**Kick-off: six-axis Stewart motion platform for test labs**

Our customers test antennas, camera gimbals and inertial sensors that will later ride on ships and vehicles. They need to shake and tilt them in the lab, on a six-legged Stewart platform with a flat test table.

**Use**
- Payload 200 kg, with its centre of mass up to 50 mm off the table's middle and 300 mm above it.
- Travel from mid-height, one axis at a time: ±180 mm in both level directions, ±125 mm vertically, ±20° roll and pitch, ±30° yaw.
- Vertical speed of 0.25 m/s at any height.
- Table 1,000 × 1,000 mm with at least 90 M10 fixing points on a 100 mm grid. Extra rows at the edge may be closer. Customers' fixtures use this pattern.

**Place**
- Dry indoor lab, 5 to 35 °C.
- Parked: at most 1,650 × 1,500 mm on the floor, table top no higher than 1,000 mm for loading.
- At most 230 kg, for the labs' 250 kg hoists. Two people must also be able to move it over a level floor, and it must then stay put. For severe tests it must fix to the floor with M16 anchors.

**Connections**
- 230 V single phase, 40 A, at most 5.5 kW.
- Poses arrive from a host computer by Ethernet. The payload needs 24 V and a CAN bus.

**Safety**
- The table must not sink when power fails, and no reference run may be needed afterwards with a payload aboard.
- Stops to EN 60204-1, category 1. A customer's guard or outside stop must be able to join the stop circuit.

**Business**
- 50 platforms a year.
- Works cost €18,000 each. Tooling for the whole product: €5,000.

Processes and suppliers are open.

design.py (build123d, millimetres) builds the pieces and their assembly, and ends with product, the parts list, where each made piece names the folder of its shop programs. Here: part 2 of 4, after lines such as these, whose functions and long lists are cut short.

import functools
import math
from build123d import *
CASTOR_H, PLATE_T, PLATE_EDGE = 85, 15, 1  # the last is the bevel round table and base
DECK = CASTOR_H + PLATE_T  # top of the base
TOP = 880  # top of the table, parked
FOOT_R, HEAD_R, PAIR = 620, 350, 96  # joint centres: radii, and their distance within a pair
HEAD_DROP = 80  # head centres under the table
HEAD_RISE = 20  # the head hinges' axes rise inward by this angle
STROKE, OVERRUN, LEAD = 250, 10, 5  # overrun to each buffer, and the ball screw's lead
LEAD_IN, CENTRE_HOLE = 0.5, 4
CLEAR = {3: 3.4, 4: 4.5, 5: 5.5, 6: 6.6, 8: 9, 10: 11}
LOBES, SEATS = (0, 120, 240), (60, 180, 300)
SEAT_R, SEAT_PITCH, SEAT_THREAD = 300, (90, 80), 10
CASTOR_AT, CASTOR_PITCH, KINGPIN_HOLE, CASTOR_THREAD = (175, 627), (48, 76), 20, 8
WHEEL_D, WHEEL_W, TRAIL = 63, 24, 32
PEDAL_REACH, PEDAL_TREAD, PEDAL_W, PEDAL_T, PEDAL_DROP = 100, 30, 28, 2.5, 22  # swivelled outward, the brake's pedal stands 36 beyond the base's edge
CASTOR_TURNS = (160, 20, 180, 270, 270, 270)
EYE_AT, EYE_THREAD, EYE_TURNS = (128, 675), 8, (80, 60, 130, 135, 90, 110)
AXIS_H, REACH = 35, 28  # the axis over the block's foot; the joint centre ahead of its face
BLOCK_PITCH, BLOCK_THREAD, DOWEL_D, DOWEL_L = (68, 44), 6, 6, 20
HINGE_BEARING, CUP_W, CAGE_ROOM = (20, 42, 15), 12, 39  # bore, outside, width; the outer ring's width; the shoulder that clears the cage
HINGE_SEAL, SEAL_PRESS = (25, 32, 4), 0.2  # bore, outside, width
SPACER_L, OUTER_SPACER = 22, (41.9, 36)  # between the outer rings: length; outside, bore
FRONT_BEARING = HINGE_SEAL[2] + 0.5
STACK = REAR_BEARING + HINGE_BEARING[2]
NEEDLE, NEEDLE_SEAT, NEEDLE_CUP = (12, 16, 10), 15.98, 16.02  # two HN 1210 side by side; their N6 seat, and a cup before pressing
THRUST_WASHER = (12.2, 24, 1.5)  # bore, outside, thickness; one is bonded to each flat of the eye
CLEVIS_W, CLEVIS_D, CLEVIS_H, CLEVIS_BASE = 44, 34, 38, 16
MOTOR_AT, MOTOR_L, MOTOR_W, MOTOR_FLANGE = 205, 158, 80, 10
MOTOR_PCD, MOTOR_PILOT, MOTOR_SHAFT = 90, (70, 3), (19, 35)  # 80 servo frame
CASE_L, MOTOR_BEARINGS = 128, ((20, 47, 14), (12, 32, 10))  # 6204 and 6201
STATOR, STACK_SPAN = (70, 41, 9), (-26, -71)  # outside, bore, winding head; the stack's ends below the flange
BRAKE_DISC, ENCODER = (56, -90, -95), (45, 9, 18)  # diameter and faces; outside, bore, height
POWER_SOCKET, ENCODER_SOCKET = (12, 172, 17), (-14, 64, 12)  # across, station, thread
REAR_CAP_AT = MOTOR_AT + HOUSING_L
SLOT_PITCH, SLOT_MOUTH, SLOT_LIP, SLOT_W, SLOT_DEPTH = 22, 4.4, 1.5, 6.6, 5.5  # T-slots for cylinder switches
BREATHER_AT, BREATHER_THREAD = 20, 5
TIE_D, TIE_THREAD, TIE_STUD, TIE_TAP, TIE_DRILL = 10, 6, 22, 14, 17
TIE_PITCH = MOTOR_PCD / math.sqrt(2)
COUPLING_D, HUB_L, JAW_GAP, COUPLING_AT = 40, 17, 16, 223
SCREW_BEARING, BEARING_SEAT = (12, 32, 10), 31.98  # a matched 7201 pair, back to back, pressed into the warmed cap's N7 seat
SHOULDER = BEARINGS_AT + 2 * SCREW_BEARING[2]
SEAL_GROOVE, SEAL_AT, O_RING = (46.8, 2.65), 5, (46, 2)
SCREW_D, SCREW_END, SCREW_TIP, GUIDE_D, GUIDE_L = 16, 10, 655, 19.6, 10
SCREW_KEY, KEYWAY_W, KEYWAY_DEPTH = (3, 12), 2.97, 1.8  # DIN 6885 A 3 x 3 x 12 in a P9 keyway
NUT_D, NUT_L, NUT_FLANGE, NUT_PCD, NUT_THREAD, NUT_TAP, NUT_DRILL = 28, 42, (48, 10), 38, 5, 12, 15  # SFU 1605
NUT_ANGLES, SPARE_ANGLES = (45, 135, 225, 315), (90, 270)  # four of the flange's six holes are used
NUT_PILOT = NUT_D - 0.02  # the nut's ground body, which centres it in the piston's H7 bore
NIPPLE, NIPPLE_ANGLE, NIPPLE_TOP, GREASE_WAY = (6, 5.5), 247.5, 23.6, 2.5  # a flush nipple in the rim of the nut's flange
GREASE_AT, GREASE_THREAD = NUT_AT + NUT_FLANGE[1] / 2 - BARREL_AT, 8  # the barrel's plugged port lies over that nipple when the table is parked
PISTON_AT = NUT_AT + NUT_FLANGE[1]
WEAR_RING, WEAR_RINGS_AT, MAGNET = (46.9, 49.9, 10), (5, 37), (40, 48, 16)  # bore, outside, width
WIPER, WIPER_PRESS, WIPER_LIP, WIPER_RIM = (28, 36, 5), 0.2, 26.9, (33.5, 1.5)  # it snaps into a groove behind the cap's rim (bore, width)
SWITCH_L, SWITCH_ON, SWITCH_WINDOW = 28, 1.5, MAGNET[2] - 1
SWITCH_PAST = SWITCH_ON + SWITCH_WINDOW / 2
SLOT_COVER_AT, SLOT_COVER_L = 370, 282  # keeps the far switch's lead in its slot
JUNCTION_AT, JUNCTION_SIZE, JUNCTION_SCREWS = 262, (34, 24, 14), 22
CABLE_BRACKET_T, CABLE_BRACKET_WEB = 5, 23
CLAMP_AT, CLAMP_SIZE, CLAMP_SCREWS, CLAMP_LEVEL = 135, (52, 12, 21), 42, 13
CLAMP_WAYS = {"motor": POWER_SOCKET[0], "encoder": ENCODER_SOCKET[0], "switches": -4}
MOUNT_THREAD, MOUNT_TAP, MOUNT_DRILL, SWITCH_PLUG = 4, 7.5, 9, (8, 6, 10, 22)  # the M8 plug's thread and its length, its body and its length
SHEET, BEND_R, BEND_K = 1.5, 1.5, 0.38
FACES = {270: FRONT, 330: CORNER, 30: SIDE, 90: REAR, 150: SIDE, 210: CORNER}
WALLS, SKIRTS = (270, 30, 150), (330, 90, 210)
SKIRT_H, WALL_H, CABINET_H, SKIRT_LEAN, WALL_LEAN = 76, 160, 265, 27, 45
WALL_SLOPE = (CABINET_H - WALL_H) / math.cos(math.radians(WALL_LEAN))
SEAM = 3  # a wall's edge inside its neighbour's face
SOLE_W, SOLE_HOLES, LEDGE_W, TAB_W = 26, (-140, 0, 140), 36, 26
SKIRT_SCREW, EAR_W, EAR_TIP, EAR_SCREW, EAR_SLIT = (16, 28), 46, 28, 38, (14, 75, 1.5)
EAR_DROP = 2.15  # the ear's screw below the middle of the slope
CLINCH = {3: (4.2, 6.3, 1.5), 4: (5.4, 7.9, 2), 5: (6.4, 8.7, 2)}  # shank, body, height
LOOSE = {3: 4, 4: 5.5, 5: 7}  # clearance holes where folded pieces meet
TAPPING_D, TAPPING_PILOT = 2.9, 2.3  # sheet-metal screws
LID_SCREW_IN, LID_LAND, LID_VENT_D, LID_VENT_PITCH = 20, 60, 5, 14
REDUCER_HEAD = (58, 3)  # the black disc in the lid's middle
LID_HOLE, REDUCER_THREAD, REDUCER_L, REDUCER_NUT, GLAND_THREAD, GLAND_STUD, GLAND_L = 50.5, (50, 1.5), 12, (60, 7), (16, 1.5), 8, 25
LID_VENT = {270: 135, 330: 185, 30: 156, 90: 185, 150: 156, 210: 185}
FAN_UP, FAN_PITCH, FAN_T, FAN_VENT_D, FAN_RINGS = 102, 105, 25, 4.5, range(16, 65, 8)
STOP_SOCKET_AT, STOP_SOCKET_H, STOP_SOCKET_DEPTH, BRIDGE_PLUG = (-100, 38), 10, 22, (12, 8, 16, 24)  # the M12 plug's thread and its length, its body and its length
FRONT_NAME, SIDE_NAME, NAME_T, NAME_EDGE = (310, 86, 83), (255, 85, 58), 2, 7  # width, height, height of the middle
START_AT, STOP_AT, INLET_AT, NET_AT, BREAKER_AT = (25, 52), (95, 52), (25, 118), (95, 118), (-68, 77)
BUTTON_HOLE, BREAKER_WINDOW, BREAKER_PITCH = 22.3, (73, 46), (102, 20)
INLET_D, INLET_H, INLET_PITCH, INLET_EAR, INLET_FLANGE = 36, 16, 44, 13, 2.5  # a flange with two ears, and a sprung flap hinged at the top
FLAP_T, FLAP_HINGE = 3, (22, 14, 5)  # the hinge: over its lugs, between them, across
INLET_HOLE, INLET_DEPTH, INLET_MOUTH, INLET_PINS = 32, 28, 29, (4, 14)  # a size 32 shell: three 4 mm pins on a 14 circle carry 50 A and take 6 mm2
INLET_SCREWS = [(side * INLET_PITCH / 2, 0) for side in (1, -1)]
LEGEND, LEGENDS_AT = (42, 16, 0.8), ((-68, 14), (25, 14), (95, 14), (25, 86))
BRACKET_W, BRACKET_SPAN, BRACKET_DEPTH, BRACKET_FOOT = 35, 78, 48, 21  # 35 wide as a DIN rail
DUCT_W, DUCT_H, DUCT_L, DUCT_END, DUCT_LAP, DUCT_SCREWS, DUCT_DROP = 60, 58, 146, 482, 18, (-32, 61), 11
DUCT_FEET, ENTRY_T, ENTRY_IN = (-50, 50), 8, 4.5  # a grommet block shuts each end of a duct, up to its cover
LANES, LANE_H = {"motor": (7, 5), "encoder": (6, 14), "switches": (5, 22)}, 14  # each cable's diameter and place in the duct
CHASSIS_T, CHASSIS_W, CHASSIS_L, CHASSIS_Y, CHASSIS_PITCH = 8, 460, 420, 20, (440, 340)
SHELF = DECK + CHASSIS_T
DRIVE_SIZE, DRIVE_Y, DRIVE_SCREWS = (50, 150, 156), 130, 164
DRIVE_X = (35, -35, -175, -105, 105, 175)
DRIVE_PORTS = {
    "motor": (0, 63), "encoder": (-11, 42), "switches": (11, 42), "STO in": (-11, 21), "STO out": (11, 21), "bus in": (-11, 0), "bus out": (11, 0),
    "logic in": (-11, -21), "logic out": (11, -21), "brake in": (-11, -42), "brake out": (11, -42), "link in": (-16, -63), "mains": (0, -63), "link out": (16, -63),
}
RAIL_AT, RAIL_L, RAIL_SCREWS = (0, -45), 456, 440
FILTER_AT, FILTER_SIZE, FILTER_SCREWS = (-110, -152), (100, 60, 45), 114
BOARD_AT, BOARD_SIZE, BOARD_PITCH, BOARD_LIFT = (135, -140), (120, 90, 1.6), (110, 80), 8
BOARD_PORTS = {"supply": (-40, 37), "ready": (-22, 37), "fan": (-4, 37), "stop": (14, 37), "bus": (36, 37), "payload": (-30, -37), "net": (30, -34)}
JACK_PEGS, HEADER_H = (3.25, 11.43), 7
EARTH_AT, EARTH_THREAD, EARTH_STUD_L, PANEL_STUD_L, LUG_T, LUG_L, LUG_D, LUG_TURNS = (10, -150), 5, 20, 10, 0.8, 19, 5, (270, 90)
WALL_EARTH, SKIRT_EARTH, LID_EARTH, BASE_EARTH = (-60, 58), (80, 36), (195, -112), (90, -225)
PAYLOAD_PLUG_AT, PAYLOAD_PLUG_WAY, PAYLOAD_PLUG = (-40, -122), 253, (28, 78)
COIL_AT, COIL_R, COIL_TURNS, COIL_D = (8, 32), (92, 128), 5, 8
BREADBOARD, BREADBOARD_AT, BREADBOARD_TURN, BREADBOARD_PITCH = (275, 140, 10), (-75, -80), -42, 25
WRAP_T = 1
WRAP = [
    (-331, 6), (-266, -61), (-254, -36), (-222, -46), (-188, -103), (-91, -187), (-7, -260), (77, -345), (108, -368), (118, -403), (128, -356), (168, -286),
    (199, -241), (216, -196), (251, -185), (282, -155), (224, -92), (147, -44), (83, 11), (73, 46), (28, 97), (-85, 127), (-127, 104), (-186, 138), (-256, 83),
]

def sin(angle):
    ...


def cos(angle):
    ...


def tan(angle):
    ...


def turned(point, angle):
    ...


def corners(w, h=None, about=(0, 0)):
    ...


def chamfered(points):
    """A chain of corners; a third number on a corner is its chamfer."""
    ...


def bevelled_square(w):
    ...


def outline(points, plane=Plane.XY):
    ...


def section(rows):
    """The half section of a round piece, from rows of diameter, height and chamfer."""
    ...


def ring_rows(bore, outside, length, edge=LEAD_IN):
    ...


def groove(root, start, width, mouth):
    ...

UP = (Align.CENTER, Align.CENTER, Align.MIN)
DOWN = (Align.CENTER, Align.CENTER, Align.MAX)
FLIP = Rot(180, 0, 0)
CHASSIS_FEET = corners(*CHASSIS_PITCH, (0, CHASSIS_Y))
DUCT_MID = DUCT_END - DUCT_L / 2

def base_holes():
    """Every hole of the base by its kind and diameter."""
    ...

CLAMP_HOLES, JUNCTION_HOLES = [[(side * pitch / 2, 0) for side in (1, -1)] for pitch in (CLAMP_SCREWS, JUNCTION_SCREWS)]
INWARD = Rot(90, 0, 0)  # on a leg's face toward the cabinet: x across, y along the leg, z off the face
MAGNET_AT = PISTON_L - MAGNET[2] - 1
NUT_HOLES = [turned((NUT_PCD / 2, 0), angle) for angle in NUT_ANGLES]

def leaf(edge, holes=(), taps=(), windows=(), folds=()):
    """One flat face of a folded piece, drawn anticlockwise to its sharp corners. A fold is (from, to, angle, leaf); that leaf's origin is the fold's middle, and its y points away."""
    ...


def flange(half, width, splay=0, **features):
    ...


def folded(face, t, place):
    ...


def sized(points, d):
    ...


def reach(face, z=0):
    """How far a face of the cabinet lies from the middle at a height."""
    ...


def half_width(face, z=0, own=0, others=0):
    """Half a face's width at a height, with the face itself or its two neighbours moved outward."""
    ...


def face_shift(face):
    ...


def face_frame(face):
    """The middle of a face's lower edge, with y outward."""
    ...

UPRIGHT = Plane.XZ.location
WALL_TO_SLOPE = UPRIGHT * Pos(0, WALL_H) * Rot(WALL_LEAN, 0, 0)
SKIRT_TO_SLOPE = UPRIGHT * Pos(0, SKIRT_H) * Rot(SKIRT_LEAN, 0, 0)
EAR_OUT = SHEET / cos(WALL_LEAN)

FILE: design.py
def on_slope(at):
    return (-at[0], WALL_SLOPE - at[1])


def ear_screws(face):
    u = sum(half_width(face, z, own=EAR_OUT) for z in (WALL_H, CABINET_H)) / 2 - EAR_SCREW
    return [(side * u, WALL_SLOPE / 2 - EAR_DROP) for side in (1, -1)]


def ledge_screws(face):
    return [(side * half_width(face, CABINET_H, -LID_SCREW_IN, -LID_SCREW_IN), LID_SCREW_IN) for side in (1, -1)]


def name_screws(name):
    w, h, _ = name
    return corners(w - 2 * NAME_EDGE, h - 2 * NAME_EDGE) + [(0, y * (h / 2 - NAME_EDGE)) for y in (1, -1) if name == FRONT_NAME]


def wall_sheet(face, name, holes=(), windows=()):
    """A wall with its 45 degree slope, the ledge for the lid, the sole on the base and two tabs for the skirts."""
    foot, knee, top = half_width(face, others=-SHEET), half_width(face, WALL_H, others=-SEAM), half_width(face, CABINET_H, others=-SEAM)
    ledge = flange(top - 1, LEDGE_W, LEDGE_W * tan(25), holes=sized(ledge_screws(face), CLINCH[5][0]))
    slope = leaf([(-knee, 0), (knee, 0), (top, WALL_SLOPE), (-top, WALL_SLOPE)], [*sized(ear_screws(face), CLINCH[4][0]), *holes], (), windows, [((top, WALL_SLOPE), (-top, WALL_SLOPE), 90 - WALL_LEAN, ledge)])
    sole = flange(foot - 20, SOLE_W, holes=[(u, SOLE_W / 2 + SHEET, CLINCH[5][0]) for u in SOLE_HOLES])
    tab = lambda side: flange(SKIRT_H / 2 - 8, TAB_W, holes=[(side * (SKIRT_H / 2 - SKIRT_SCREW[1]), SKIRT_SCREW[0], CLINCH[4][0])])
    folds = [((foot, 0), (foot, SKIRT_H), 60, tab(1)), ((-foot, SKIRT_H), (-foot, 0), 60, tab(-1)), ((-foot, 0), (foot, 0), 90, sole), ((knee, WALL_H), (-knee, WALL_H), WALL_LEAN, slope)]
    edge = [(-foot, 0), (foot, 0), (foot, SKIRT_H - 2), (knee, WALL_H), (-knee, WALL_H), (-foot, SKIRT_H - 2)]
    return leaf(edge, [*[(x, y + name[2], TAPPING_PILOT) for x, y in name_screws(name)], (*WALL_EARTH, EARTH_THREAD)], folds=folds), SHEET, UPRIGHT


def control_sheet():
    holes = [*sized(map(on_slope, (START_AT, STOP_AT, NET_AT)), BUTTON_HOLE), (*on_slope(INLET_AT), INLET_HOLE), *sized(corners(*BREAKER_PITCH, on_slope(BREAKER_AT)), LOOSE[3])]
    holes += sized([on_slope((INLET_AT[0] + x, INLET_AT[1])) for x, _ in INLET_SCREWS], CLINCH[3][0])
    return wall_sheet(270, FRONT_NAME, holes, [corners(*BREAKER_WINDOW, on_slope(BREAKER_AT))])


def side_sheet():
    return wall_sheet(30, SIDE_NAME)


def skirt_screws(face):
    return [(side * (half_width(face, own=-SHEET) - SKIRT_SCREW[0]), SKIRT_SCREW[1]) for side in (1, -1)]


def skirt_earth(face):
    return (-SKIRT_EARTH[0] if face == 210 else SKIRT_EARTH[0], SKIRT_EARTH[1])


def skirt_sheet(face, holes=(), low_holes=()):
    """A skirt with the notch for its duct, the steep slope, and two ears that lie on the neighbours' slopes."""
    foot = half_width(face)
    knee, top = [(half_width(face, z, others=EAR_OUT), (z - SKIRT_H) / cos(SKIRT_LEAN)) for z in (WALL_H, CABINET_H - 0.5)]
    other = lambda p: (-p[0], p[1])
    angle = math.degrees(math.acos(cos(SKIRT_LEAN) * cos(WALL_LEAN) * cos(60) + sin(SKIRT_LEAN) * sin(WALL_LEAN)))
    root = math.dist(knee, top) / 2 - 3
    ear = flange(root, EAR_W, EAR_TIP - root, holes=[(0, EAR_SCREW, LOOSE[4])], windows=[corners(*EAR_SLIT[1:], (0, EAR_SLIT[0]))])
    slope = leaf([(-foot, 0), (foot, 0), knee, top, other(top), other(knee)], holes, folds=[(knee, top, angle, ear), (other(top), other(knee), angle, ear)])
    notch = corners(DUCT_W + 2, 2 * (DUCT_H + 1), (-face_shift(face), 0))
    skirt = leaf([(-foot, 0), (foot, 0), (foot, SKIRT_H), (-foot, SKIRT_H)], [*sized(skirt_screws(face), LOOSE[4]), (*skirt_earth(face), EARTH_THREAD), *low_holes], windows=[notch], folds=[((foot, SKIRT_H), (-foot, SKIRT_H), SKIRT_LEAN, slope)])
    return skirt, SHEET, UPRIGHT


FAN_SCREWS = corners(FAN_PITCH, about=(0, FAN_UP))


def fan_sheet():
    vent = [turned((r, 0), 360 * k / (3 * r // 4)) for r in FAN_RINGS for k in range(3 * r // 4)]
    return skirt_sheet(90, [*[(x, y + FAN_UP, FAN_VENT_D) for x, y in vent], *sized(FAN_SCREWS, CLEAR[4])], [(*STOP_SOCKET_AT, BUTTON_HOLE)])


def lid_screws():
    return [tuple((face_frame(f) * Pos(u, reach(f, CABINET_H) - reach(f) - v)).position)[:2] for f in WALLS for u, v in ledge_screws(f)]


def lid_sheet():
    edge = [turned((face_shift(f) + half_width(f, CABINET_H), reach(f, CABINET_H)), f - 90) for f in sorted(FACES)]
    field = [((k + row % 2 / 2) * LID_VENT_PITCH, row * LID_VENT_PITCH * sin(60)) for row in range(-20, 21) for k in range(-20, 21)]
    vent = [(x, y) for x, y in field if math.hypot(x, y) > LID_LAND and all(x * cos(f) + y * sin(f) < far for f, far in LID_VENT.items())]
    return leaf(edge, [*sized(vent, LID_VENT_D), *sized(lid_screws(), LOOSE[5]), (0, 0, LID_HOLE), (*LID_EARTH, EARTH_THREAD)]), SHEET, Location()


def channel(width, length, angle, side, **features):
    """A web with the same leaf folded from both side edges; side(1) is the right one."""
    a, b, c, d = corners(width, length)
    return leaf([a, b, c, d], folds=[(d, a, angle, side(1)), (b, c, angle, side(-1))], **features)


def duct_sheet():
    side = lambda s: flange(DUCT_L / 2, DUCT_H, holes=[(-s * y, DUCT_H - DUCT_DROP, LOOSE[3]) for y in DUCT_SCREWS])
    return channel(DUCT_W, DUCT_L, 90, side, holes=[(0, y, CLEAR[5]) for y in DUCT_FEET]), SHEET, Location()


def duct_cover_sheet():
    side = lambda s: flange(DUCT_L / 2, DUCT_LAP, holes=[(-s * y, DUCT_DROP, TAPPING_PILOT) for y in DUCT_SCREWS])
    return channel(DUCT_W - 2 * SHEET, DUCT_L, 90, side), SHEET, Location()


def bracket_sheet():
    half = BRACKET_W / 2
    foot = flange(half, BRACKET_FOOT, holes=[(u * BREAKER_PITCH[1] / 2, (BREAKER_PITCH[0] - BRACKET_SPAN) / 2 - SHEET, CLINCH[3][0]) for u in (1, -1)])
    side = flange(half, BRACKET_DEPTH, folds=[((half, BRACKET_DEPTH), (-half, BRACKET_DEPTH), -90, foot)])
    return channel(BRACKET_SPAN + 2 * SHEET, BRACKET_W, 90, lambda _: side), SHEET, Location()


DRIVE_FEET = [(x, DRIVE_Y + y * DRIVE_SCREWS / 2) for x in DRIVE_X for y in (1, -1)]
RAIL_FEET = [(RAIL_AT[0] + x * RAIL_SCREWS / 2, RAIL_AT[1]) for x in (1, -1)]
FILTER_FEET = [(FILTER_AT[0] + x * FILTER_SCREWS / 2, FILTER_AT[1]) for x in (1, -1)]
BOARD_FEET = corners(*BOARD_PITCH, BOARD_AT)


def chassis_sheet():
    holes = [*sized(CHASSIS_FEET, CLEAR[5]), (*EARTH_AT, EARTH_THREAD)]
    return leaf(corners(CHASSIS_W, CHASSIS_L, (0, CHASSIS_Y)), holes, sized(DRIVE_FEET + RAIL_FEET + FILTER_FEET, 4) + sized(BOARD_FEET, 3)), CHASSIS_T, Location()


def cable_bracket_sheet():
    """A foot under the clamp, a head under the junction, and a web that passes the power socket."""
    (x, y), (head_x, head_y) = [(w / 2, length / 2) for w, length, _ in (CLAMP_SIZE, JUNCTION_SIZE)]
    head, web = JUNCTION_AT - CLAMP_AT, CABLE_BRACKET_WEB - x
    edge = [(-x, -y, 2), (x, -y, 2), (x, y, 2), (web, y, 4), (web, head - head_y, 4), (head_x + 1, head - head_y), (head_x + 1, head + head_y), (-x, head + head_y, 2)]
    return leaf(chamfered(edge), [(u, head, CLEAR[MOUNT_THREAD]) for u, _ in JUNCTION_HOLES], sized(CLAMP_HOLES, MOUNT_THREAD)), CABLE_BRACKET_T, Location()


def name_sheet(name):
    return leaf(corners(*name[:2]), sized(name_screws(name), CLEAR[3])), NAME_T, Location()


def legend_sheet():
    return leaf(corners(*LEGEND[:2])), LEGEND[2], Location()


def make_control_panel():
    return folded(*control_sheet())


def make_side_panel():
    return folded(*side_sheet())


def make_right_panel():
    return folded(*skirt_sheet(330))


def make_left_panel():
    with BuildPart() as panel:
        add(make_right_panel())
        mirror(about=Plane.YZ, mode=Mode.REPLACE)
    return panel.part


def make_fan_panel():
    return folded(*fan_sheet())


def make_lid():
    return folded(*lid_sheet())


def make_duct():
    return folded(*duct_sheet())


def make_duct_cover():
    return folded(*duct_cover_sheet())


def make_breaker_bracket():
    return folded(*bracket_sheet())


def make_chassis():
    return folded(*chassis_sheet())


def make_cable_bracket():
    return folded(*cable_bracket_sheet())


def make_front_nameplate():
    return folded(*name_sheet(FRONT_NAME))


def make_side_nameplate():
    return folded(*name_sheet(SIDE_NAME))


def make_legend_plate():
    return folded(*legend_sheet())


def make_motion_board():
    with BuildPart() as board:
        with BuildSketch():
            Rectangle(*BOARD_SIZE[:2])
            with Locations(*corners(*BOARD_PITCH)):
                Circle(1.6, mode=Mode.SUBTRACT)
            with Locations(BOARD_PORTS["net"]):  # pegs of the RJ45 jack
                with GridLocations(JACK_PEGS[1], 0, 2, 1):
                    Circle(JACK_PEGS[0] / 2, mode=Mode.SUBTRACT)
        extrude(amount=BOARD_SIZE[2])
    return board.part


# ---------------------------------------------------------------- Standard parts
def round_part(rows):
    with BuildPart() as part:
        revolve(section(rows), Axis.Z)
    return part.part


def socket_screw(d, length, head, key, top):
    with BuildPart() as screw:
        revolve(section([(0, -length), (d, -length, d / 10), *head, (0, top)]), Axis.Z)
        with BuildSketch(Plane.XY.offset(top)):
            RegularPolygon(key / 2, 6, major_radius=False)
        extrude(amount=-0.4 * d, mode=Mode.SUBTRACT)
    return screw.part


def make_cap_screw(d, length):
    across, key = {5: (8.5, 4), 6: (10, 5), 8: (13, 6), 10: (16, 8)}[d]
    return socket_screw(d, length, [(d, 0), (across, 0), (across, d, d / 10)], key, d)


def make_button_screw(d, length):
    across, key = {3: (5.7, 2), 4: (7.6, 2.5), 5: (9.5, 3), 6: (10.5, 4)}[d]
    return socket_screw(d, length, [(d, 0), (across, 0), (across, 0.08 * d), (0.8 * across, 0.36 * d), (0.45 * across, 0.55 * d)], key, 0.55 * d)


def make_sunk_screw(d, length):
    across, key = {4: (8.96, 2.5), 5: (11.2, 3)}[d]
    return socket_screw(d, length, [(d, (d - across) / 2), (across, 0)], key, 0)


def make_tapping_screw(d, length):
    with BuildPart() as screw:
        revolve(section([(0, -length), (0.6, -length), (d, 0.8 * d - length), (d, 0), (5.5, 0), (5.5, 1.4), (3.6, 2.4), (0, 2.4)]), Axis.Z)
        with Locations((0, 0, 2.4)):
            Box(3, 0.6, 1.2, align=DOWN, mode=Mode.SUBTRACT)
            Box(0.6, 3, 1.2, align=DOWN, mode=Mode.SUBTRACT)
    return screw.part


def make_nut(d, flats, height):
    with BuildPart() as nut:
        revolve(section([(d, 0), (flats / cos(30), 0, d / 12), (flats / cos(30), height, d / 12), (d, height)]), Axis.Z)
        with BuildSketch():
            RegularPolygon(flats / 2, 6, major_radius=False)
        extrude(amount=height, mode=Mode.INTERSECT)
    return nut.part


def make_thin_nut(d, flats, height):
    with BuildPart() as nut:
        with BuildSketch():
            RegularPolygon(flats / 2, 6, major_radius=False)
            Circle(d / 2, mode=Mode.SUBTRACT)
        extrude(amount=height)
    return nut.part


def make_nylon_nut(d, flats, height, collar):
    with BuildPart() as nut:
        add(make_nut(d, flats, height))
        revolve(section([(d, height), (0.94 * flats, height), (0.94 * flats, height + collar, d / 9), (d, height + collar)]), Axis.Z)
    return nut.part


def make_lock_nut(d, across, height, face):
    with BuildPart() as nut:
        revolve(section([(d, 0), (face, 0), (across, 1.5), (across, height, 1), (d, height)]), Axis.Z)
        with PolarLocations(across / 2, 4):
            Box(3.6, d / 4, height, align=UP, mode=Mode.SUBTRACT)
    return nut.part


def make_dowel():
    m6 = DOWEL_D + 0.01
    return round_part([(0, 0), (m6, 0, 0.6), (m6, DOWEL_L, 0.6), (0, DOWEL_L)])


def make_clinch_nut(d):
    shank, body, height = CLINCH[d]
    return round_part([(d, -0.9), (shank, -0.9), (shank, 0), (body, 0), (body, height), (d, height)])


def make_bearing_rings(bore, outside, width):
    parting = bore + 0.4 * (outside - bore)
    ring = lambda seat, gap: round_part([(seat, 0, LEAD_IN), (gap, 0), (gap, width), (seat, width, LEAD_IN)])
    return ring(bore, parting), ring(outside, parting + 0.1)


def make_tapered_rings(bore, outside, width):
    """The inner ring with its rollers and cage, its broad face at z = 0, and the outer ring."""
    wide, narrow, cup = CAGE_ROOM - 1, OUTER_SPACER[1] - 4, width - CUP_W
    inner = round_part([(bore, 0, 0.6), (narrow - 1, 0), (narrow - 1, cup / 2), (wide, cup / 2), (wide, cup), (narrow, width), (bore, width, LEAD_IN)])
    return inner, round_part([(wide + 0.05, cup), (outside, cup, 0.3), (outside, width, LEAD_IN), (narrow + 0.05, width)])


def make_needle_cup():
    bore, width = NEEDLE[0] + 0.03, NEEDLE[2]
    return round_part([(bore, 0), (NEEDLE_CUP, 0, LEAD_IN), (NEEDLE_CUP, width), (bore, width)])


def make_thrust_washer():
    bore, outside, t = THRUST_WASHER
    return round_part([(bore, 0), (outside, 0), (outside, t), (bore, t)])


def make_hinge_seal():
    bore, outside, width = HINGE_SEAL
    return round_part([(bore + 1, 0), (outside + SEAL_PRESS, 0, 0.3), (outside + SEAL_PRESS, width, 0.3), (outside - 2, width), (outside - 2, 1.5), (bore + 2, 1.5), (bore + 1, width - 1), (bore - 0.4, width - 1.5)])


def make_o_ring():
    with BuildPart() as ring:
        Torus(sum(O_RING) / 2, O_RING[1] / 2)
    return ring.part


def make_e_clip():
    with BuildPart() as clip:
        revolve(section([(8, 0), (16, 0), (16, 1), (8, 1)]), Axis.Z)
        with Locations((8, 0, 0)):
            Box(16, 6.9, 2, mode=Mode.SUBTRACT)
    return clip.part


def make_standoff():
    with BuildPart() as standoff:
        with BuildSketch():
            RegularPolygon(2.75, 6, major_radius=False)
        extrude(amount=BOARD_LIFT)
        Cylinder(1.5, 6, align=DOWN)
        with Locations((0, 0, BOARD_LIFT)):
            Hole(1.5, 6)
    return standoff.part


def make_earth_stud(length):
    return round_part([(0, 0), (EARTH_THREAD, 0), (EARTH_THREAD, length, 0.6), (0, length)])


def make_earth_washer():
    return round_part(ring_rows(5.3, 10, LUG_T, 0.1))


def make_earth_nut():
    with BuildPart() as nut:
        revolve(section([(EARTH_THREAD, 0), (11.8, 0), (11.8, 1), (EARTH_THREAD, 2)]), Axis.Z)
        add(make_nut(EARTH_THREAD, 8, 5))
    return nut.part


def make_earth_lug():
    with BuildPart() as lug:
        with BuildSketch():
            Circle(5)
            Rectangle(LUG_L - 2, 4, align=(Align.MIN, Align.CENTER))
            Circle(2.65, mode=Mode.SUBTRACT)
        extrude(amount=LUG_T)
        with Locations(Pos(LUG_L, 0, LUG_D / 2 + 0.1) * Rot(0, 90, 0)):
            Cylinder(LUG_D / 2, 9, align=DOWN)
    return lug.part


def make_eye_bolt():
    with BuildPart() as eye:  # DIN 580 M8
        revolve(section([(0, -13), (EYE_THREAD, -13, 0.8), (EYE_THREAD, 0), (20, 0), (20, 4), (14, 7), (0, 7)]), Axis.Z)
        with Locations((0, 0, 20)):
            Torus(14, 4, rotation=(90, 0, 0))
    return eye.part


# ---------------------------------------------------------------- Bought units of the legs
KEYS = {MOTOR_SHAFT[0]: (6, 2.5), SCREW_END: (SCREW_KEY[0], SCREW_KEY[0] - KEYWAY_DEPTH)}  # DIN 6885: width, and height over the shaft
SCREW_FROM = COUPLING_AT + HUB_L + JAW_GAP
LOCK_NUTS = {"hinge": (HINGE_BEARING[0], 32, 9.6, 27), "screw": (SCREW_BEARING[0], 21, 7.6, 18)}


def motor_shell(width, top, bottom, socket):
    """A length of the motor's case, with the corner recesses for the tie rods and one keyed socket."""
    x, station, d = socket
    with BuildPart() as shell:
        extrude(outline(bevelled_square(width), Plane.XY.offset(top)), bottom - top)
        with BuildSketch(Plane.XY.offset(-MOTOR_FLANGE)):
            with Locations(*corners(TIE_PITCH + 2 * TIE_D)):
                RectangleRounded(3 * TIE_D + 4, 3 * TIE_D + 4, 7)
        extrude(amount=-MOTOR_L, mode=Mode.SUBTRACT)
        with Locations(Plane((x, 1 - MOTOR_W / 2, station - MOTOR_AT), x_dir=(1, 0, 0), z_dir=(0, -1, 0))):
            Box(d + 5, d + 5, 4, align=UP)
            Cylinder(d / 2, 13, align=UP)
            with Locations((0, d / 2 - 2, 13)):
                Box(2, 2, 6, align=DOWN, mode=Mode.SUBTRACT)
    return shell.part


def make_motor():
    (journal, front, front_w), (_, rear, rear_w) = MOTOR_BEARINGS
    room = [(journal + 0.2, MOTOR_PILOT[1]), (journal + 0.2, 0), (front, 0), (front, -front_w), (STATOR[0], -front_w), (STATOR[0], rear_w - CASE_L), (rear, rear_w - CASE_L), (rear, -CASE_L)]
    with BuildPart() as motor:
        add(motor_shell(MOTOR_W, 0, -CASE_L, POWER_SOCKET))
        for z in (front_w, CASE_L - rear_w):  # seams of the end shields
            with BuildSketch(Plane.XY.offset(-z)):
                Rectangle(MOTOR_W + 2, MOTOR_W + 2)
                Rectangle(MOTOR_W - 1.2, MOTOR_W - 1.2, mode=Mode.SUBTRACT)
            extrude(amount=-0.8, mode=Mode.SUBTRACT)
        Cylinder((MOTOR_PILOT[0] - 0.01) / 2, MOTOR_PILOT[1], align=UP)
        with Locations(*corners(TIE_PITCH)):
            Hole(CLEAR[TIE_THREAD] / 2)
        revolve(section([(0, MOTOR_PILOT[1]), *room, (0, -CASE_L)]), Axis.Z, mode=Mode.SUBTRACT)
    return motor.part


def make_motor_cover():
    with BuildPart() as cover:
        add(motor_shell(MOTOR_W - 2, -CASE_L, -MOTOR_L, ENCODER_SOCKET))
        with Locations((0, 0, -CASE_L)):
            Hole(STATOR[0] / 2, MOTOR_L - CASE_L - 2.5)
    return cover.part


def make_motor_stator():
    """The stack of laminations, with the heads of its winding at both ends."""
    (outside, bore, head), (top, bottom) = STATOR, STACK_SPAN
    end = lambda z, way: [(outside, z), (outside - 4, z), (outside - 4, z + way * head, 3), (bore + 4, z + way * head, 3), (bore + 4, z), (bore, z)]
    return round_part(end(top, 1) + end(bottom, -1)[::-1])


def make_motor_shaft():
    """The keyed end, the rotor with its magnets, the brake's disc and the stub for the encoder."""
    (d, length), (top, bottom), (disc, disc_top, disc_bottom) = MOTOR_SHAFT, STACK_SPAN, BRAKE_DISC
    (front, *_), (rear, _, rear_w) = MOTOR_BEARINGS
    rotor, stub = STATOR[1] - 1, -CASE_L - ENCODER[2] + 3
    rows = [
        (d, length, LEAD_IN), (d, MOTOR_PILOT[1]), (front, MOTOR_PILOT[1]), (front, top), (rotor, top), (rotor, bottom), (front, bottom), (front, disc_top), (disc, disc_top), (disc, disc_bottom),
        (front, disc_bottom), (front, rear_w - CASE_L), (rear, rear_w - CASE_L), (rear, -CASE_L + 0.1), (ENCODER[1], -CASE_L + 0.1), (ENCODER[1], stub),
    ]
    with BuildPart() as shaft:
        revolve(section([(0, length), *rows, (0, stub)]), Axis.Z)
        with Locations((d / 2, 0, length - 1)):
            Box(2 * KEYS[d][1], KEYS[d][0], 25, align=DOWN)
    return shaft.part

def make_motor_brake():
    """The coil with its sprung armature, and the plate against which it presses the disc."""
    (disc, top, bottom), bore, foot = BRAKE_DISC, MOTOR_BEARINGS[0][0] + 4, MOTOR_BEARINGS[1][2] - CASE_L
    return round_part([(bore, foot), (STATOR[0], foot), (STATOR[0], top + 4), (bore, top + 4), (bore, top + 0.1), (disc + 2, top + 0.1), (disc + 2, bottom - 0.1), (bore, bottom - 0.1)])


def make_motor_encoder():
    d, bore, h = ENCODER
    return round_part([(bore + 0.1, -CASE_L), (d, -CASE_L), (d, -CASE_L - h, 1), (0, -CASE_L - h), (0, -CASE_L - h + 2), (bore + 0.1, -CASE_L - h + 2)])


def make_motor_bearing(bore, outside, width):
    return round_part(ring_rows(bore + 0.05, outside, width))


PLUG_OUTLET = (15, 22)  # its height over the socket's foot, and its length along the leg


def make_angled_plug(d, nut, outlet, top):
    with BuildPart() as plug:
        revolve(section([(d, 0), (nut, 0, 0.5), (nut, 10), (d, 10), (d, top, 2), (0, top), (0, 9), (d, 9)]), Axis.Z)
        with Locations(Pos(0, 0, PLUG_OUTLET[0]) * Rot(-90, 0, 0)):
            Cone(5.5, outlet / 2, PLUG_OUTLET[1], align=UP)
    return plug.part


def make_power_plug():
    return make_angled_plug(POWER_SOCKET[2], 21, 9, 24)


def make_encoder_plug():
    return make_angled_plug(ENCODER_SOCKET[2], 15, 8, 22)


def jaws(start, count):
    """Sectors of 30 degrees round the coupling's axis."""
    with BuildSketch() as sectors:
        for k in range(count):
            Polygon((0, 0), *[turned((COUPLING_D, 0), start + 360 * k / count + a) for a in (-15, 15)], align=None)
        Circle(COUPLING_D / 2, mode=Mode.INTERSECT)
    return sectors.sketch


def make_hub(bore):
    with BuildPart() as hub:
        Cylinder(COUPLING_D / 2, HUB_L, align=UP)
        extrude(jaws(0, 3), HUB_L + JAW_GAP - 2)
        with Locations((0, 0, HUB_L)):
            Cylinder(10, JAW_GAP, align=UP, mode=Mode.SUBTRACT)
        Hole(bore / 2)
        with Locations((bore / 2, 0, 0)):
            Box(2 * KEYS[bore][1] + 0.4, KEYS[bore][0], HUB_L, align=UP, mode=Mode.SUBTRACT)
        with Locations((-COUPLING_D / 2, 0, 0)):  # the slit, and the clamp screw across it
            Box(COUPLING_D, 1.5, HUB_L, align=UP, mode=Mode.SUBTRACT)
        with Locations(Pos(-14.5, 0, HUB_L / 2) * Rot(90, 0, 0)):
            Cylinder(2.5, 12)
            with Locations((0, 0, 9)):
                Cylinder(4.3, 15, align=UP, mode=Mode.SUBTRACT)
    return hub.part


def make_spider():
    with BuildPart() as spider:
        extrude(jaws(30, 6), JAW_GAP)
        Cylinder(9.8, JAW_GAP, align=UP)
        Hole(6)
    return spider.part


def make_screw_key(width=SCREW_KEY[0]):
    with BuildPart() as key:
        with BuildSketch(Plane((SCREW_END / 2 - KEYWAY_DEPTH, 0, HUB_L / 2), x_dir=(0, 0, 1), z_dir=(1, 0, 0))):
            SlotOverall(SCREW_KEY[1], width)
        extrude(amount=width)
    return key.part


def make_ball_screw():
    """From its coupling end: seat with keyway, lock thread, journal, ball thread, and the tip with a clip groove."""
    at = lambda station: station - SCREW_FROM
    journal, shoulder, tip = at(REAR_CAP_AT), at(REAR_CAP_AT + SHOULDER), at(SCREW_TIP)
    rows = [(SCREW_END, 0, LEAD_IN), (SCREW_END, journal), (SCREW_BEARING[0], journal, LEAD_IN), (SCREW_BEARING[0], shoulder), (SCREW_D, shoulder), (SCREW_D, tip), (SCREW_END, tip), (SCREW_END, tip + GUIDE_L + 4, LEAD_IN)]
    with BuildPart() as screw:
        revolve(section([(0, 0), *rows, (0, rows[-1][1])]), Axis.Z)
        revolve(groove(8, tip + GUIDE_L + 0.1, 1.05, SCREW_D), Axis.Z, mode=Mode.SUBTRACT)
        add(make_screw_key(KEYWAY_W), mode=Mode.SUBTRACT)
    return screw.part


NIPPLE_PLACE = Rot(0, 0, NIPPLE_ANGLE) * Pos(NIPPLE_TOP, 0, NUT_FLANGE[1] / 2) * Rot(0, 90, 0)


def make_ball_nut():
    with BuildPart() as nut:
        revolve(section([(SCREW_D + 0.1, 0), (NUT_FLANGE[0], 0, LEAD_IN), NUT_FLANGE, (NUT_PILOT, NUT_FLANGE[1]), (NUT_PILOT, NUT_L, LEAD_IN), (SCREW_D + 0.1, NUT_L)]), Axis.Z)
        Box(40, NUT_FLANGE[0], 2 * NUT_L, mode=Mode.INTERSECT)
        with Locations(*NUT_HOLES, *[turned((NUT_PCD / 2, 0), angle) for angle in SPARE_ANGLES]):
            Hole(CLEAR[NUT_THREAD] / 2)
        with Locations(NIPPLE_PLACE):
            Cylinder(NIPPLE[0] / 2, 2 * NIPPLE[1], mode=Mode.SUBTRACT)
            Cylinder(GREASE_WAY / 2, NIPPLE_TOP, align=DOWN, mode=Mode.SUBTRACT)
    return nut.part


def make_grease_nipple():
    d, length = NIPPLE
    return round_part([(1.5, -length), (d + 0.04, -length, 0.4), (d + 0.04, 0), (d - 1.5, 0), (1.5, -1.5)])


def make_grease_plug():
    return socket_screw(GREASE_THREAD, 6, [(GREASE_THREAD, 0), (12, 0), (12, 2.5, LEAD_IN)], 4, 2.5)


def make_wear_ring():
    bore, outside, width = WEAR_RING
    with BuildPart() as ring:
        revolve(groove(bore, 0.1, width - 0.2, outside), Axis.Z)
        with Locations((outside / 2, 0, 0)):
            Box(8, 2, width, align=UP, mode=Mode.SUBTRACT)
    return ring.part


def make_wiper():
    (bore, outside, length), neck, tip = WIPER, WIPER_RIM[0] - 0.5, WIPER[2] + 3
    return round_part([(bore + 2, 0), (outside + WIPER_PRESS, 0, LEAD_IN), (outside + WIPER_PRESS, length), (neck, length), (neck, length + WIPER_RIM[1]), (bore + 1, tip), (WIPER_LIP, tip), (bore, tip - 2), (bore, 1)])


def make_slot_filler(width, depth, length):
    """What is pushed into a switch slot from outside."""
    with BuildPart() as filler:
        Box(width, depth, length, align=(Align.CENTER, Align.MIN, Align.CENTER))
    return filler.part


def make_switch():
    return make_slot_filler(SLOT_MOUTH, SLOT_DEPTH, SWITCH_L)


def make_slot_cover():
    return make_slot_filler(SLOT_MOUTH + 0.4, SLOT_LIP, SLOT_COVER_L)


# Across, and the end of the junction: up to the two switches, down to the drive
JUNCTION_PORTS = ((-SLOT_PITCH / 2, 1), (SLOT_PITCH / 2, 1), (CLAMP_WAYS["switches"], -1))
JUNCTION_SOCKETS = [Pos(x, end * JUNCTION_SIZE[1] / 2, JUNCTION_SIZE[2] / 2) * Rot(-90 * end, 0, 0) for x, end in JUNCTION_PORTS]


def make_switch_junction():
    with BuildPart() as junction:
        Box(*JUNCTION_SIZE, align=UP)
        fillet(junction.edges().filter_by(Axis.Z), 1)
        with Locations(*JUNCTION_HOLES):
            Hole(CLEAR[MOUNT_THREAD] / 2)
        with Locations(*JUNCTION_SOCKETS):
            Cylinder(SWITCH_PLUG[0] / 2, SWITCH_PLUG[1] + 1, align=DOWN, mode=Mode.SUBTRACT)
    return junction.part


def make_switch_plug():
    d, screwed, body, length = SWITCH_PLUG
    return round_part([(0, -screwed), (d, -screwed, LEAD_IN), (d, 0), (body, 0), (body, length - 8), (body - 3, length), (0, length)])


def make_cable_clamp():
    with BuildPart() as clamp:
        Box(*CLAMP_SIZE, align=UP)
        with Locations(*CLAMP_HOLES):
            Hole(CLEAR[MOUNT_THREAD] / 2)
        with BuildSketch(Plane.XZ):
            for port, x in CLAMP_WAYS.items():
                with Locations((x, CLAMP_LEVEL)):
                    Circle(LANES[port][0] / 2)
        extrude(amount=CLAMP_SIZE[1], both=True, mode=Mode.SUBTRACT)
    return clamp.part


def make_breather():
    return round_part([(0, -4), (BREATHER_THREAD, -4, LEAD_IN), (BREATHER_THREAD, 0), (8, 0), (8, 3, 1), (0, 3)])


# ---------------------------------------------------------------- Castors, with the base's underside at z = 0
CASTOR_PLATE, AXLE_DROP = 3, CASTOR_H - WHEEL_D / 2


def make_castor_plate():
    with BuildPart() as plate:
        with BuildSketch():
            RectangleRounded(CASTOR_PITCH[0] + 18, CASTOR_PITCH[1] + 18, 8)
            with Locations(*corners(*CASTOR_PITCH)):
                Circle(CLEAR[CASTOR_THREAD] / 2, mode=Mode.SUBTRACT)
        extrude(amount=-CASTOR_PLATE)
        revolve(section([(0, 2), (16, 2, 1.5), (16, 0), (50, 0), (50, -9), (12, -9), (12, -15.1), (18, -15.1), (18, -17), (0, -17)]), Axis.Z)
    return plate.part


def make_castor_fork():
    cheek = WHEEL_W / 2 + 1
    with BuildPart() as fork:
        revolve(section([(12.1, -9), (56, -9, 2), (56, -15), (12.1, -15)]), Axis.Z)
        with BuildSketch(Plane.XZ.offset(cheek), Plane.XZ.offset(-cheek - 2)):
            Polygon((-20, -14), (TRAIL - 9, -AXLE_DROP - 4), (TRAIL + 10, -AXLE_DROP), (TRAIL + 6, -14), align=None)
            with Locations((TRAIL, -AXLE_DROP)):
                Circle(10.5)
        extrude(amount=2)
        with Locations((TRAIL, 0, -AXLE_DROP)):
            Cylinder(4, 2 * cheek + 2, rotation=(90, 0, 0))
            with Locations((0, cheek + 3, 0), (0, -cheek - 3, 0)):
                Cylinder(6.5, 2, rotation=(90, 0, 0))
        tread = PEDAL_REACH - PEDAL_TREAD
        pedal = [(TRAIL - 12, -14.5), (tread - 10, -14.5), (tread, -PEDAL_DROP), (PEDAL_REACH, -PEDAL_DROP)]
        extrude(outline([*pedal, *[(x, z - PEDAL_T) for x, z in pedal[::-1]]], Plane.XZ), PEDAL_W / 2, both=True)
    return fork.part


def make_castor_hub():
    w, rim = WHEEL_W / 2, WHEEL_D - 14
    return round_part([(8.1, -w - 0.8), (18, -w - 0.8), (20, -w + 4), (rim - 6, -w + 4), (rim - 3, -w), (rim, -w), (rim, w), (rim - 3, w), (rim - 6, w - 4), (20, w - 4), (18, w + 0.8), (8.1, w + 0.8)])


def make_castor_tyre():
    with BuildPart() as tyre:
        Cylinder(WHEEL_D / 2, WHEEL_W)
        fillet(tyre.edges().filter_by(GeomType.CIRCLE), 5)
        Hole(WHEEL_D / 2 - 7)
    return tyre.part


# ---------------------------------------------------------------- Bought units of the cabinet
RAIL_H, PLUG_H = 7.5, 10


def make_drive():
    w, length, h = DRIVE_SIZE
    with BuildPart() as drive:
        Box(w, length, h, align=UP)
        Box(w, DRIVE_SCREWS + 12, 4, align=UP)
        with Locations((0, DRIVE_SCREWS / 2), (0, -DRIVE_SCREWS / 2)):
            Hole(CLEAR[4] / 2)
        with Locations((0, DRIVE_SCREWS / 2)):  # the rear foot is slotted: it slides out from under its screw, which lies under the cabinet's slope
            Box(CLEAR[4], 12, 8, align=(Align.CENTER, Align.MIN, Align.CENTER), mode=Mode.SUBTRACT)
        with Locations(*[(w / 2, 0, z) for z in range(14, 100, 9)]):  # heat sink
            Box(24, length, 6, mode=Mode.SUBTRACT)
        with Locations(*[(x, y, h) for x, y in DRIVE_PORTS.values()]):  # plug-in terminals
            Box(13, 17, PLUG_H, align=UP)
    return drive.part


def make_rail():
    half = [(12.5, 1), (12.5, RAIL_H), (17.5, RAIL_H), (17.5, RAIL_H - 1), (13.5, RAIL_H - 1), (13.5, 0)]
    with BuildPart() as rail:  # EN 60715 TH 35
        extrude(outline([*half, *[(-y, z) for y, z in half[::-1]]], Plane.YZ), RAIL_L / 2, both=True)
        with Locations((RAIL_SCREWS / 2, 0), (-RAIL_SCREWS / 2, 0)):
            Hole(CLEAR[4] / 2)
    return rail.part


def make_rail_unit(size, poles):
    """A unit whose foot hooks round the rail's lips, with a row of terminals along each top edge."""
    w, length, h = size
    with BuildPart() as unit:
        with Locations((0, 0, 3)):
            Box(w, length, h + RAIL_H - 3, align=UP)
        Box(w, 31, RAIL_H, align=UP, mode=Mode.SUBTRACT)
        with Locations((0, 0, RAIL_H)):
            Box(w, 35, 1, align=DOWN, mode=Mode.SUBTRACT)
        with Locations((0, 0, h + RAIL_H)):
            with GridLocations(w / poles, length - 16, poles, 2):
                Hole(2.2, 5)
    return unit.part


def make_filter():
    with BuildPart() as unit:
        Box(*FILTER_SIZE, align=UP)
        fillet(unit.edges().filter_by(Axis.Z), 4)
        Box(FILTER_SCREWS + 12, 20, 2, align=UP)
        with Locations((FILTER_SCREWS / 2, 0), (-FILTER_SCREWS / 2, 0)):
            Hole(CLEAR[4] / 2)
    return unit.part


def make_breaker():
    w, h = (v - 1 for v in BREAKER_WINDOW)
    with BuildPart() as breaker:
        with Locations((0, 0, -SHEET)):
            Box(w, 86, BRACKET_DEPTH + 4, align=DOWN)
            Box(w, h, 6, align=UP)
        with Locations((0, 0, -SHEET - BRACKET_DEPTH)):
            Box(w, BRACKET_W + 0.2, 4, align=DOWN, mode=Mode.SUBTRACT)
        with Locations((-w / 4, 4, 4)):  # toggle
            Box(w / 2 - 2, 8, 10, align=UP)
        with Locations((w / 8, 8, 4), (w / 8, -8, 4)):  # test and reset
            Box(8, 7, 3, align=UP)
        with Locations(*[(x * w / 4, 0, 4.5) for x in (-1, 0, 1)]):
            Box(0.6, h, 0.6, mode=Mode.SUBTRACT)
    return breaker.part


BUTTON_DEPTH, PANEL_NUT = 46, (22, 27, 5)
BUTTON_NECK = [(0, -BUTTON_DEPTH), (20.5, -BUTTON_DEPTH, 1), (20.5, -16), (22, -16), (22, 0), (29, 0)]


def make_start_button():
    return round_part([*BUTTON_NECK, (29, 10, 1.5), (24, 10), (24, 12, 1), (0, 12)])


def make_stop_button():
    with BuildPart() as button:
        revolve(section([*BUTTON_NECK, (29, 8, 1), (20, 8), (20, 19), (38, 19, 1), (38, 31), (0, 31)]), Axis.Z)
        fillet(button.edges().group_by(Axis.Z)[-1], 5)
    return button.part


FLAP_PIVOT = (0, (INLET_D + FLAP_HINGE[2]) / 2 + 0.5, INLET_H + FLAP_T - FLAP_HINGE[2] / 2)


def make_inlet():
    (wide, gap, knuckle), (_, y, z), floor = FLAP_HINGE, FLAP_PIVOT, -4
    lean = math.degrees(math.acos((INLET_D - INLET_EAR) / INLET_PITCH))
    edge = [turned((INLET_D / 2, 0), lean), Vector(*INLET_SCREWS[0]) + turned((INLET_EAR / 2, 0), lean)]
    half = [(x * p[0], p[1]) for x, way in ((1, -1), (-1, 1)) for p in map(tuple, edge[::way])]
    with BuildPart() as inlet:
        with BuildSketch():
            Polygon(*half, *[(-u, -v) for u, v in half], align=None)
            with Locations(*INLET_SCREWS):
                Circle(INLET_EAR / 2)
                Circle(CLEAR[3] / 2, mode=Mode.SUBTRACT)
        extrude(amount=INLET_FLANGE)
        revolve(section([(0, -INLET_DEPTH), (INLET_HOLE - 0.4, -INLET_DEPTH, 1), (INLET_HOLE - 0.4, 0), (INLET_D, 0), (INLET_D, INLET_H), (0, INLET_H)]), Axis.Z)
        with Locations((0, y + knuckle / 2, 0)):  # the flap's lugs
            Box(wide, 2 * knuckle, z, align=(Align.CENTER, Align.MAX, Align.MIN))
        with Locations(FLAP_PIVOT):
            Cylinder(knuckle / 2, wide, rotation=(0, 90, 0))
            Box(gap, knuckle + 1, knuckle + 1, mode=Mode.SUBTRACT)
        with Locations((0, 0, INLET_H)):
            Box(gap, INLET_D + 2 * knuckle, FLAP_T, align=UP, mode=Mode.SUBTRACT)
            Cylinder(INLET_D / 2 + 0.5, FLAP_T, align=UP, mode=Mode.SUBTRACT)
        with Locations((0, 0, floor)):
            Cylinder(INLET_MOUTH / 2, INLET_H - floor, align=UP, mode=Mode.SUBTRACT)
            with PolarLocations(INLET_PINS[1] / 2, 3, 90):
                Cylinder(INLET_PINS[0] / 2, 12, align=UP)
            with Locations((0, INLET_MOUTH / 2, 0)):  # key
                Box(3, 3, INLET_H - floor - 2, align=UP)
    return inlet.part


def make_inlet_cap():
    _, gap, knuckle = FLAP_HINGE
    with BuildPart() as cap:
        revolve(section([(0, INLET_H), (INLET_D, INLET_H), (INLET_D, INLET_H + FLAP_T, 1), (0, INLET_H + FLAP_T)]), Axis.Z)
        with Locations((0, 0, INLET_H)):
            Box(gap, FLAP_PIVOT[1], FLAP_T, align=(Align.CENTER, Align.MIN, Align.MIN))
        with Locations(FLAP_PIVOT):
            Cylinder(knuckle / 2, gap, rotation=(0, 90, 0))
    return cap.part


def make_stop_socket():
    d, screwed, body, _ = BRIDGE_PLUG
    return round_part([(0, -STOP_SOCKET_DEPTH), (22, -STOP_SOCKET_DEPTH, 1), (22, 0), (28, 0), (28, 3, 1), (body, 3), (body, STOP_SOCKET_H), (d, STOP_SOCKET_H, LEAD_IN), (d, STOP_SOCKET_H - screwed - 1), (0, STOP_SOCKET_H - screwed - 1)])


def make_bridging_plug():
    d, screwed, body, length = BRIDGE_PLUG
    return round_part([(0, -screwed), (d, -screwed, LEAD_IN), (d, 0), (body, 0), (body, length, 2), (0, length)])


def make_net_socket():
    cap = Vector(-3, 32, 35)
    with BuildPart() as socket:
        revolve(section([(0, -28), (22, -28, 1), (22, 0), (30, 0), (30, 4, 1), (26, 4), (26, 14, 1), (21, 14), (21, 10), (0, 10)]), Axis.Z)
        with Locations((0, 0, 10)):  # RJ45
            Box(12, 8.5, 14, align=DOWN, mode=Mode.SUBTRACT)
        with Locations(cap):  # its cap hangs open on a strap
            Cylinder(13, 11, align=UP)
        with BuildLine():
            Spline((-9, 9, 2.4), (-22, 22, 8), (-24, 30, 26), cap + (-9, 0, 5))
        with BuildSketch(Plane((-9, 9, 2.4), z_dir=(-1, 1, 0.2))):
            Circle(1.8)
        sweep()
    return socket.part


def make_fan():
    with BuildPart() as fan:
        with BuildSketch():
            RectangleRounded(120, 120, 7)
            Circle(58, mode=Mode.SUBTRACT)
            Circle(20)
            with Locations(*corners(FAN_PITCH)):
                Circle(4.3 / 2, mode=Mode.SUBTRACT)
        extrude(amount=FAN_T)
        with Locations((0, 0, FAN_T - 1.5)):
            Box(118, 5, 3)
            Box(5, 118, 3)
        for k in range(7):
            with Locations(Rot(0, 0, 360 * k / 7) * Pos(35, 0, 11) * Rot(40, 0, 0)):
                Box(40, 22, 1.5)
    return fan.part


def make_gland_reducer():
    (head, top), d, bore = REDUCER_HEAD, REDUCER_THREAD[0], GLAND_THREAD[0]
    return round_part([(bore, -REDUCER_L), (d, -REDUCER_L, 1), (d, 0), (head, 0), (head, top, 1), (bore, top, 1)])


def make_cable_grip():
    """A cable gland with its thread toward -z; its dome nut is drawn tight, closed onto the cable."""
    d, flats = GLAND_THREAD[0], 19
    with BuildPart() as gland:
        revolve(section([(0, -GLAND_STUD), (d, -GLAND_STUD, LEAD_IN), (d, 0), (d - 0.8, 0), (d - 0.8, 7), (flats, 7), (flats, GLAND_L, 2), (0, GLAND_L)]), Axis.Z)
        for z, height in ((0, 3.5), (7, 12)):  # the hexagons of body and dome nut
            with BuildSketch(Plane.XY.offset(z)):
                RegularPolygon(flats / 2, 6, major_radius=False)
            extrude(amount=height)
        Hole(COIL_D / 2)
    return gland.part


def make_cable_entry():
    half, lap = DUCT_W / 2 - SHEET, DUCT_H - DUCT_LAP
    side = [(half, SHEET, BEND_R), (half, lap), (half - SHEET, lap), (half - SHEET, DUCT_H - SHEET, BEND_R)]
    with BuildPart() as entry:
        with BuildSketch(Plane.XZ):
            Polygon(*chamfered([*side, *[(-x, *rest) for x, *rest in side[::-1]]]), align=None)
            for d, lane in LANES.values():
                with Locations((lane, LANE_H), (-lane, LANE_H)):
                    Circle(d / 2, mode=Mode.SUBTRACT)
        extrude(amount=ENTRY_T / 2, both=True)
    return entry.part


def make_payload_plug():
    d, length = PAYLOAD_PLUG
    return round_part([(0, 0), (14, 0), (14, 8), (d, 9), (d, 18), (18, 19), (24, 34), (24, length - 20), (d, length - 20), (d, length, 1), (21, length), (21, length - 6), (0, length - 6)])


def make_wrapping():
    with BuildPart() as wrapping:
        extrude(outline(WRAP), WRAP_T, (0, 0, 1))
    return wrapping.part


def make_breadboard():
    with BuildPart() as board:
        with BuildSketch():
            RectangleRounded(*BREADBOARD[:2], 4)
            with GridLocations(BREADBOARD_PITCH, BREADBOARD_PITCH, 11, 5):
                Circle(3, mode=Mode.SUBTRACT)
        extrude(amount=BREADBOARD[2])
    return board.part


# ---------------------------------------------------------------- Where things stand
SIDES = [(lobe, side) for lobe in LOBES for side in (1, -1)]
# A hinge's frame has its origin at the joint centre, y along the shaft into the block and z away from what the block stands on
FEET = [Rot(0, 0, lobe) * Pos(side * PAIR / 2, FOOT_R, DECK + AXIS_H) for lobe, side in SIDES]
HEADS = [Rot(0, 0, lobe - 60 * side) * Pos(-side * PAIR / 2, HEAD_R, TOP - PLATE_T - HEAD_DROP) * Rot(180 - HEAD_RISE, 0, 0) for lobe, side in SIDES]
HINGES = FEET + HEADS
LEG_WAYS = [(head.position - foot.position).normalized() for foot, head in zip(FEET, HEADS)]
LEG_L = (HEADS[0].position - FEET[0].position).length
ROLL_AXES = [Plane(hinge).y_dir for hinge in HINGES]
PIN_AXES = [axis.cross(way).normalized() for axis, way in zip(ROLL_AXES, LEG_WAYS * 2)]
LEGS = [Plane(foot.position, pin, way).location for foot, pin, way in zip(FEET, PIN_AXES, LEG_WAYS)]
RODS = [Plane(foot.position, pin, way).location for foot, pin, way in zip(FEET, PIN_AXES[6:], LEG_WAYS)]
SPINDLES = [leg * Rot(0, 0, 60) for leg in LEGS]
NUTS = [leg * Rot(0, 0, 270 - NIPPLE_ANGLE) for leg in LEGS]  # the nipple is turned to the grease port before the clevis' jam nut is tightened
CABLE_BRACKETS = [leg * Pos(0, -MOTOR_W / 2, CLAMP_AT) * INWARD for leg in LEGS]
CLAMPS, JUNCTIONS = [[bracket * Pos(0, station - CLAMP_AT, CABLE_BRACKET_T) for bracket in CABLE_BRACKETS] for station in (CLAMP_AT, JUNCTION_AT)]
SHAFTS = [Plane(hinge.position, pin, axis).location for hinge, pin, axis in zip(HINGES, PIN_AXES, ROLL_AXES)]
BLOCKS = [hinge * Pos(0, REACH, -AXIS_H) for hinge in HINGES]
BORES = [hinge * Pos(0, REACH, 0) * Rot(-90, 0, 0) * Rot(0, 0, 180) for hinge in HINGES]
CONES = [bore * place for bore in BORES for place in (Pos(0, 0, FRONT_BEARING), Pos(0, 0, STACK) * FLIP)]
EYES = [shaft * Rot(0, 90, 0) for shaft in SHAFTS]
# A foot pin goes in from the outer side, a head pin from the upper side
PIN_WAYS = [pin * side for pin, (_, side) in zip(PIN_AXES, SIDES)] + [pin * math.copysign(1, pin.Z) for pin in PIN_AXES[6:]]
PINS = [Plane(hinge.position + way * CLEVIS_W / 2, z_dir=-way).location for hinge, way in zip(HINGES, PIN_WAYS)]
SEAT_PLACES = [Rot(0, 0, seat) * Pos(0, SEAT_R, TOP - PLATE_T) for seat in SEATS]
CASTORS = [Rot(0, 0, lobe) * Pos(side * CASTOR_AT[0], CASTOR_AT[1], CASTOR_H) for lobe, side in SIDES]
FORKS = [castor * Rot(0, 0, turn) for castor, turn in zip(CASTORS, CASTOR_TURNS)]
WHEELS = [fork * Pos(TRAIL, 0, -AXLE_DROP) * Rot(90, 0, 0) for fork in FORKS]
DUCTS = [Rot(0, 0, lobe) * Pos(0, DUCT_MID, DECK) for lobe in LOBES]
LID_AT = DECK + CABINET_H
GLAND_AT = LID_AT + SHEET - REDUCER_L
OUTSIDE = Rot(0, 180, 0)
FAN_PLACE = face_frame(90) * SKIRT_TO_SLOPE
STOP_SOCKET_PLACE = face_frame(90) * UPRIGHT * Pos(*STOP_SOCKET_AT) * OUTSIDE
WALL_TABS = [face_frame(f) * UPRIGHT * Pos(u, v) for f in SKIRTS for u, v in skirt_screws(f)]
WALL_EARS = [face_frame(f) * WALL_TO_SLOPE * Pos(u, v) for f in WALLS for u, v in ear_screws(f)]
NAMES = [(face_frame(f) * UPRIGHT * Pos(0, name[2]) * OUTSIDE, name) for f, name in zip(WALLS, (FRONT_NAME, SIDE_NAME, SIDE_NAME))]
SOLE_NUTS = base_holes()["countersunk", CLEAR[5]]
MAGNET_MID = PISTON_AT + MAGNET_AT + MAGNET[2] / 2
SWITCHES = {"near": (-SLOT_PITCH / 2, MAGNET_MID - SWITCH_PAST), "far": (SLOT_PITCH / 2, MAGNET_MID + STROKE + SWITCH_PAST)}
# A stud's frame lies on its sheet's outer face with z inward; its lug points along x
PANEL_STUDS = [
    *[face_frame(f) * UPRIGHT * Pos(*WALL_EARTH) * Rot(0, 0, 90) for f in WALLS],
    *[face_frame(f) * UPRIGHT * Pos(*skirt_earth(f)) * Rot(0, 0, 90) for f in SKIRTS],
    Pos(*LID_EARTH, LID_AT + SHEET) * FLIP * Rot(0, 0, 180),
]
EARTH_WASHERS = [Pos(*EARTH_AT, SHELF), Pos(*BASE_EARTH, DECK) * Rot(0, 0, 180)]
LUGS = [*[EARTH_WASHERS[0] * Pos(0, 0, k * LUG_T) * Rot(0, 0, turn) for k, turn in enumerate(LUG_TURNS, 1)], *[stud * Pos(0, 0, SHEET) for stud in PANEL_STUDS], EARTH_WASHERS[1] * Pos(0, 0, LUG_T)]
PLUG_PLACE = Pos(*PAYLOAD_PLUG_AT, LID_AT + SHEET + PAYLOAD_PLUG[0] / 2) * Rot(0, 0, PAYLOAD_PLUG_WAY) * Rot(0, 90, 0)


def control(at, z=0):
    """A place on the control slope: x to the right, y up the slope, z outward."""
    return face_frame(270) * WALL_TO_SLOPE * Pos(*on_slope(at)) * OUTSIDE * Pos(0, 0, z)


def motor_socket(socket):
    return Plane((socket[0], -3 - MOTOR_W / 2, socket[1]), x_dir=(1, 0, 0), z_dir=(0, -1, 0)).location


def placed(part, frames, *stations, points=((0, 0),), turn=Location()):
    """Copies of a part in each frame, at each station along z and each point across it."""
    return [frame * Pos(x, y, z) * turn * part for frame in frames for z in stations or (0,) for x, y in points]


def strokes(x=0, y=0, z=0, roll=0, pitch=0, yaw=0):
    """The six strokes that give the table a pose, measured from where it is parked."""
    table = Pos(x, y, TOP + z) * Rot(pitch, roll, yaw) * Pos(0, 0, -TOP)
    return {f"leg {n}.slide": round(((table * head).position - foot.position).length - LEG_L, 1) for n, (foot, head) in enumerate(zip(FEET, HEADS), 1)}


# ---------------------------------------------------------------- Cables
def cable(d, points, finish="black rubber"):
    """Points are (place, way) on the base, or (place, way, body)."""
    return {"d": d, "finish": finish, "through": [[body[0] if body else "base", [round(v, 1) for v in Vector(at)], [round(v, 3) for v in Vector(way).normalized()]] for at, way, *body in points]}


def seen(frame, at, way, *body):
    return (Plane(frame).from_local_coords(at), Plane(frame).from_local_coords(way) - frame.position, *body)


RISE, FALL = (0, 0, 1), (0, 0, -1)


def drive_port(k, port):
    return Vector(DRIVE_X[k] + DRIVE_PORTS[port][0], DRIVE_Y + DRIVE_PORTS[port][1], SHELF + DRIVE_SIZE[2] + PLUG_H)


def board_port(port):
    return Vector(BOARD_AT[0] + BOARD_PORTS[port][0], BOARD_AT[1] + BOARD_PORTS[port][1], SHELF + BOARD_LIFT + BOARD_SIZE[2] + HEADER_H)
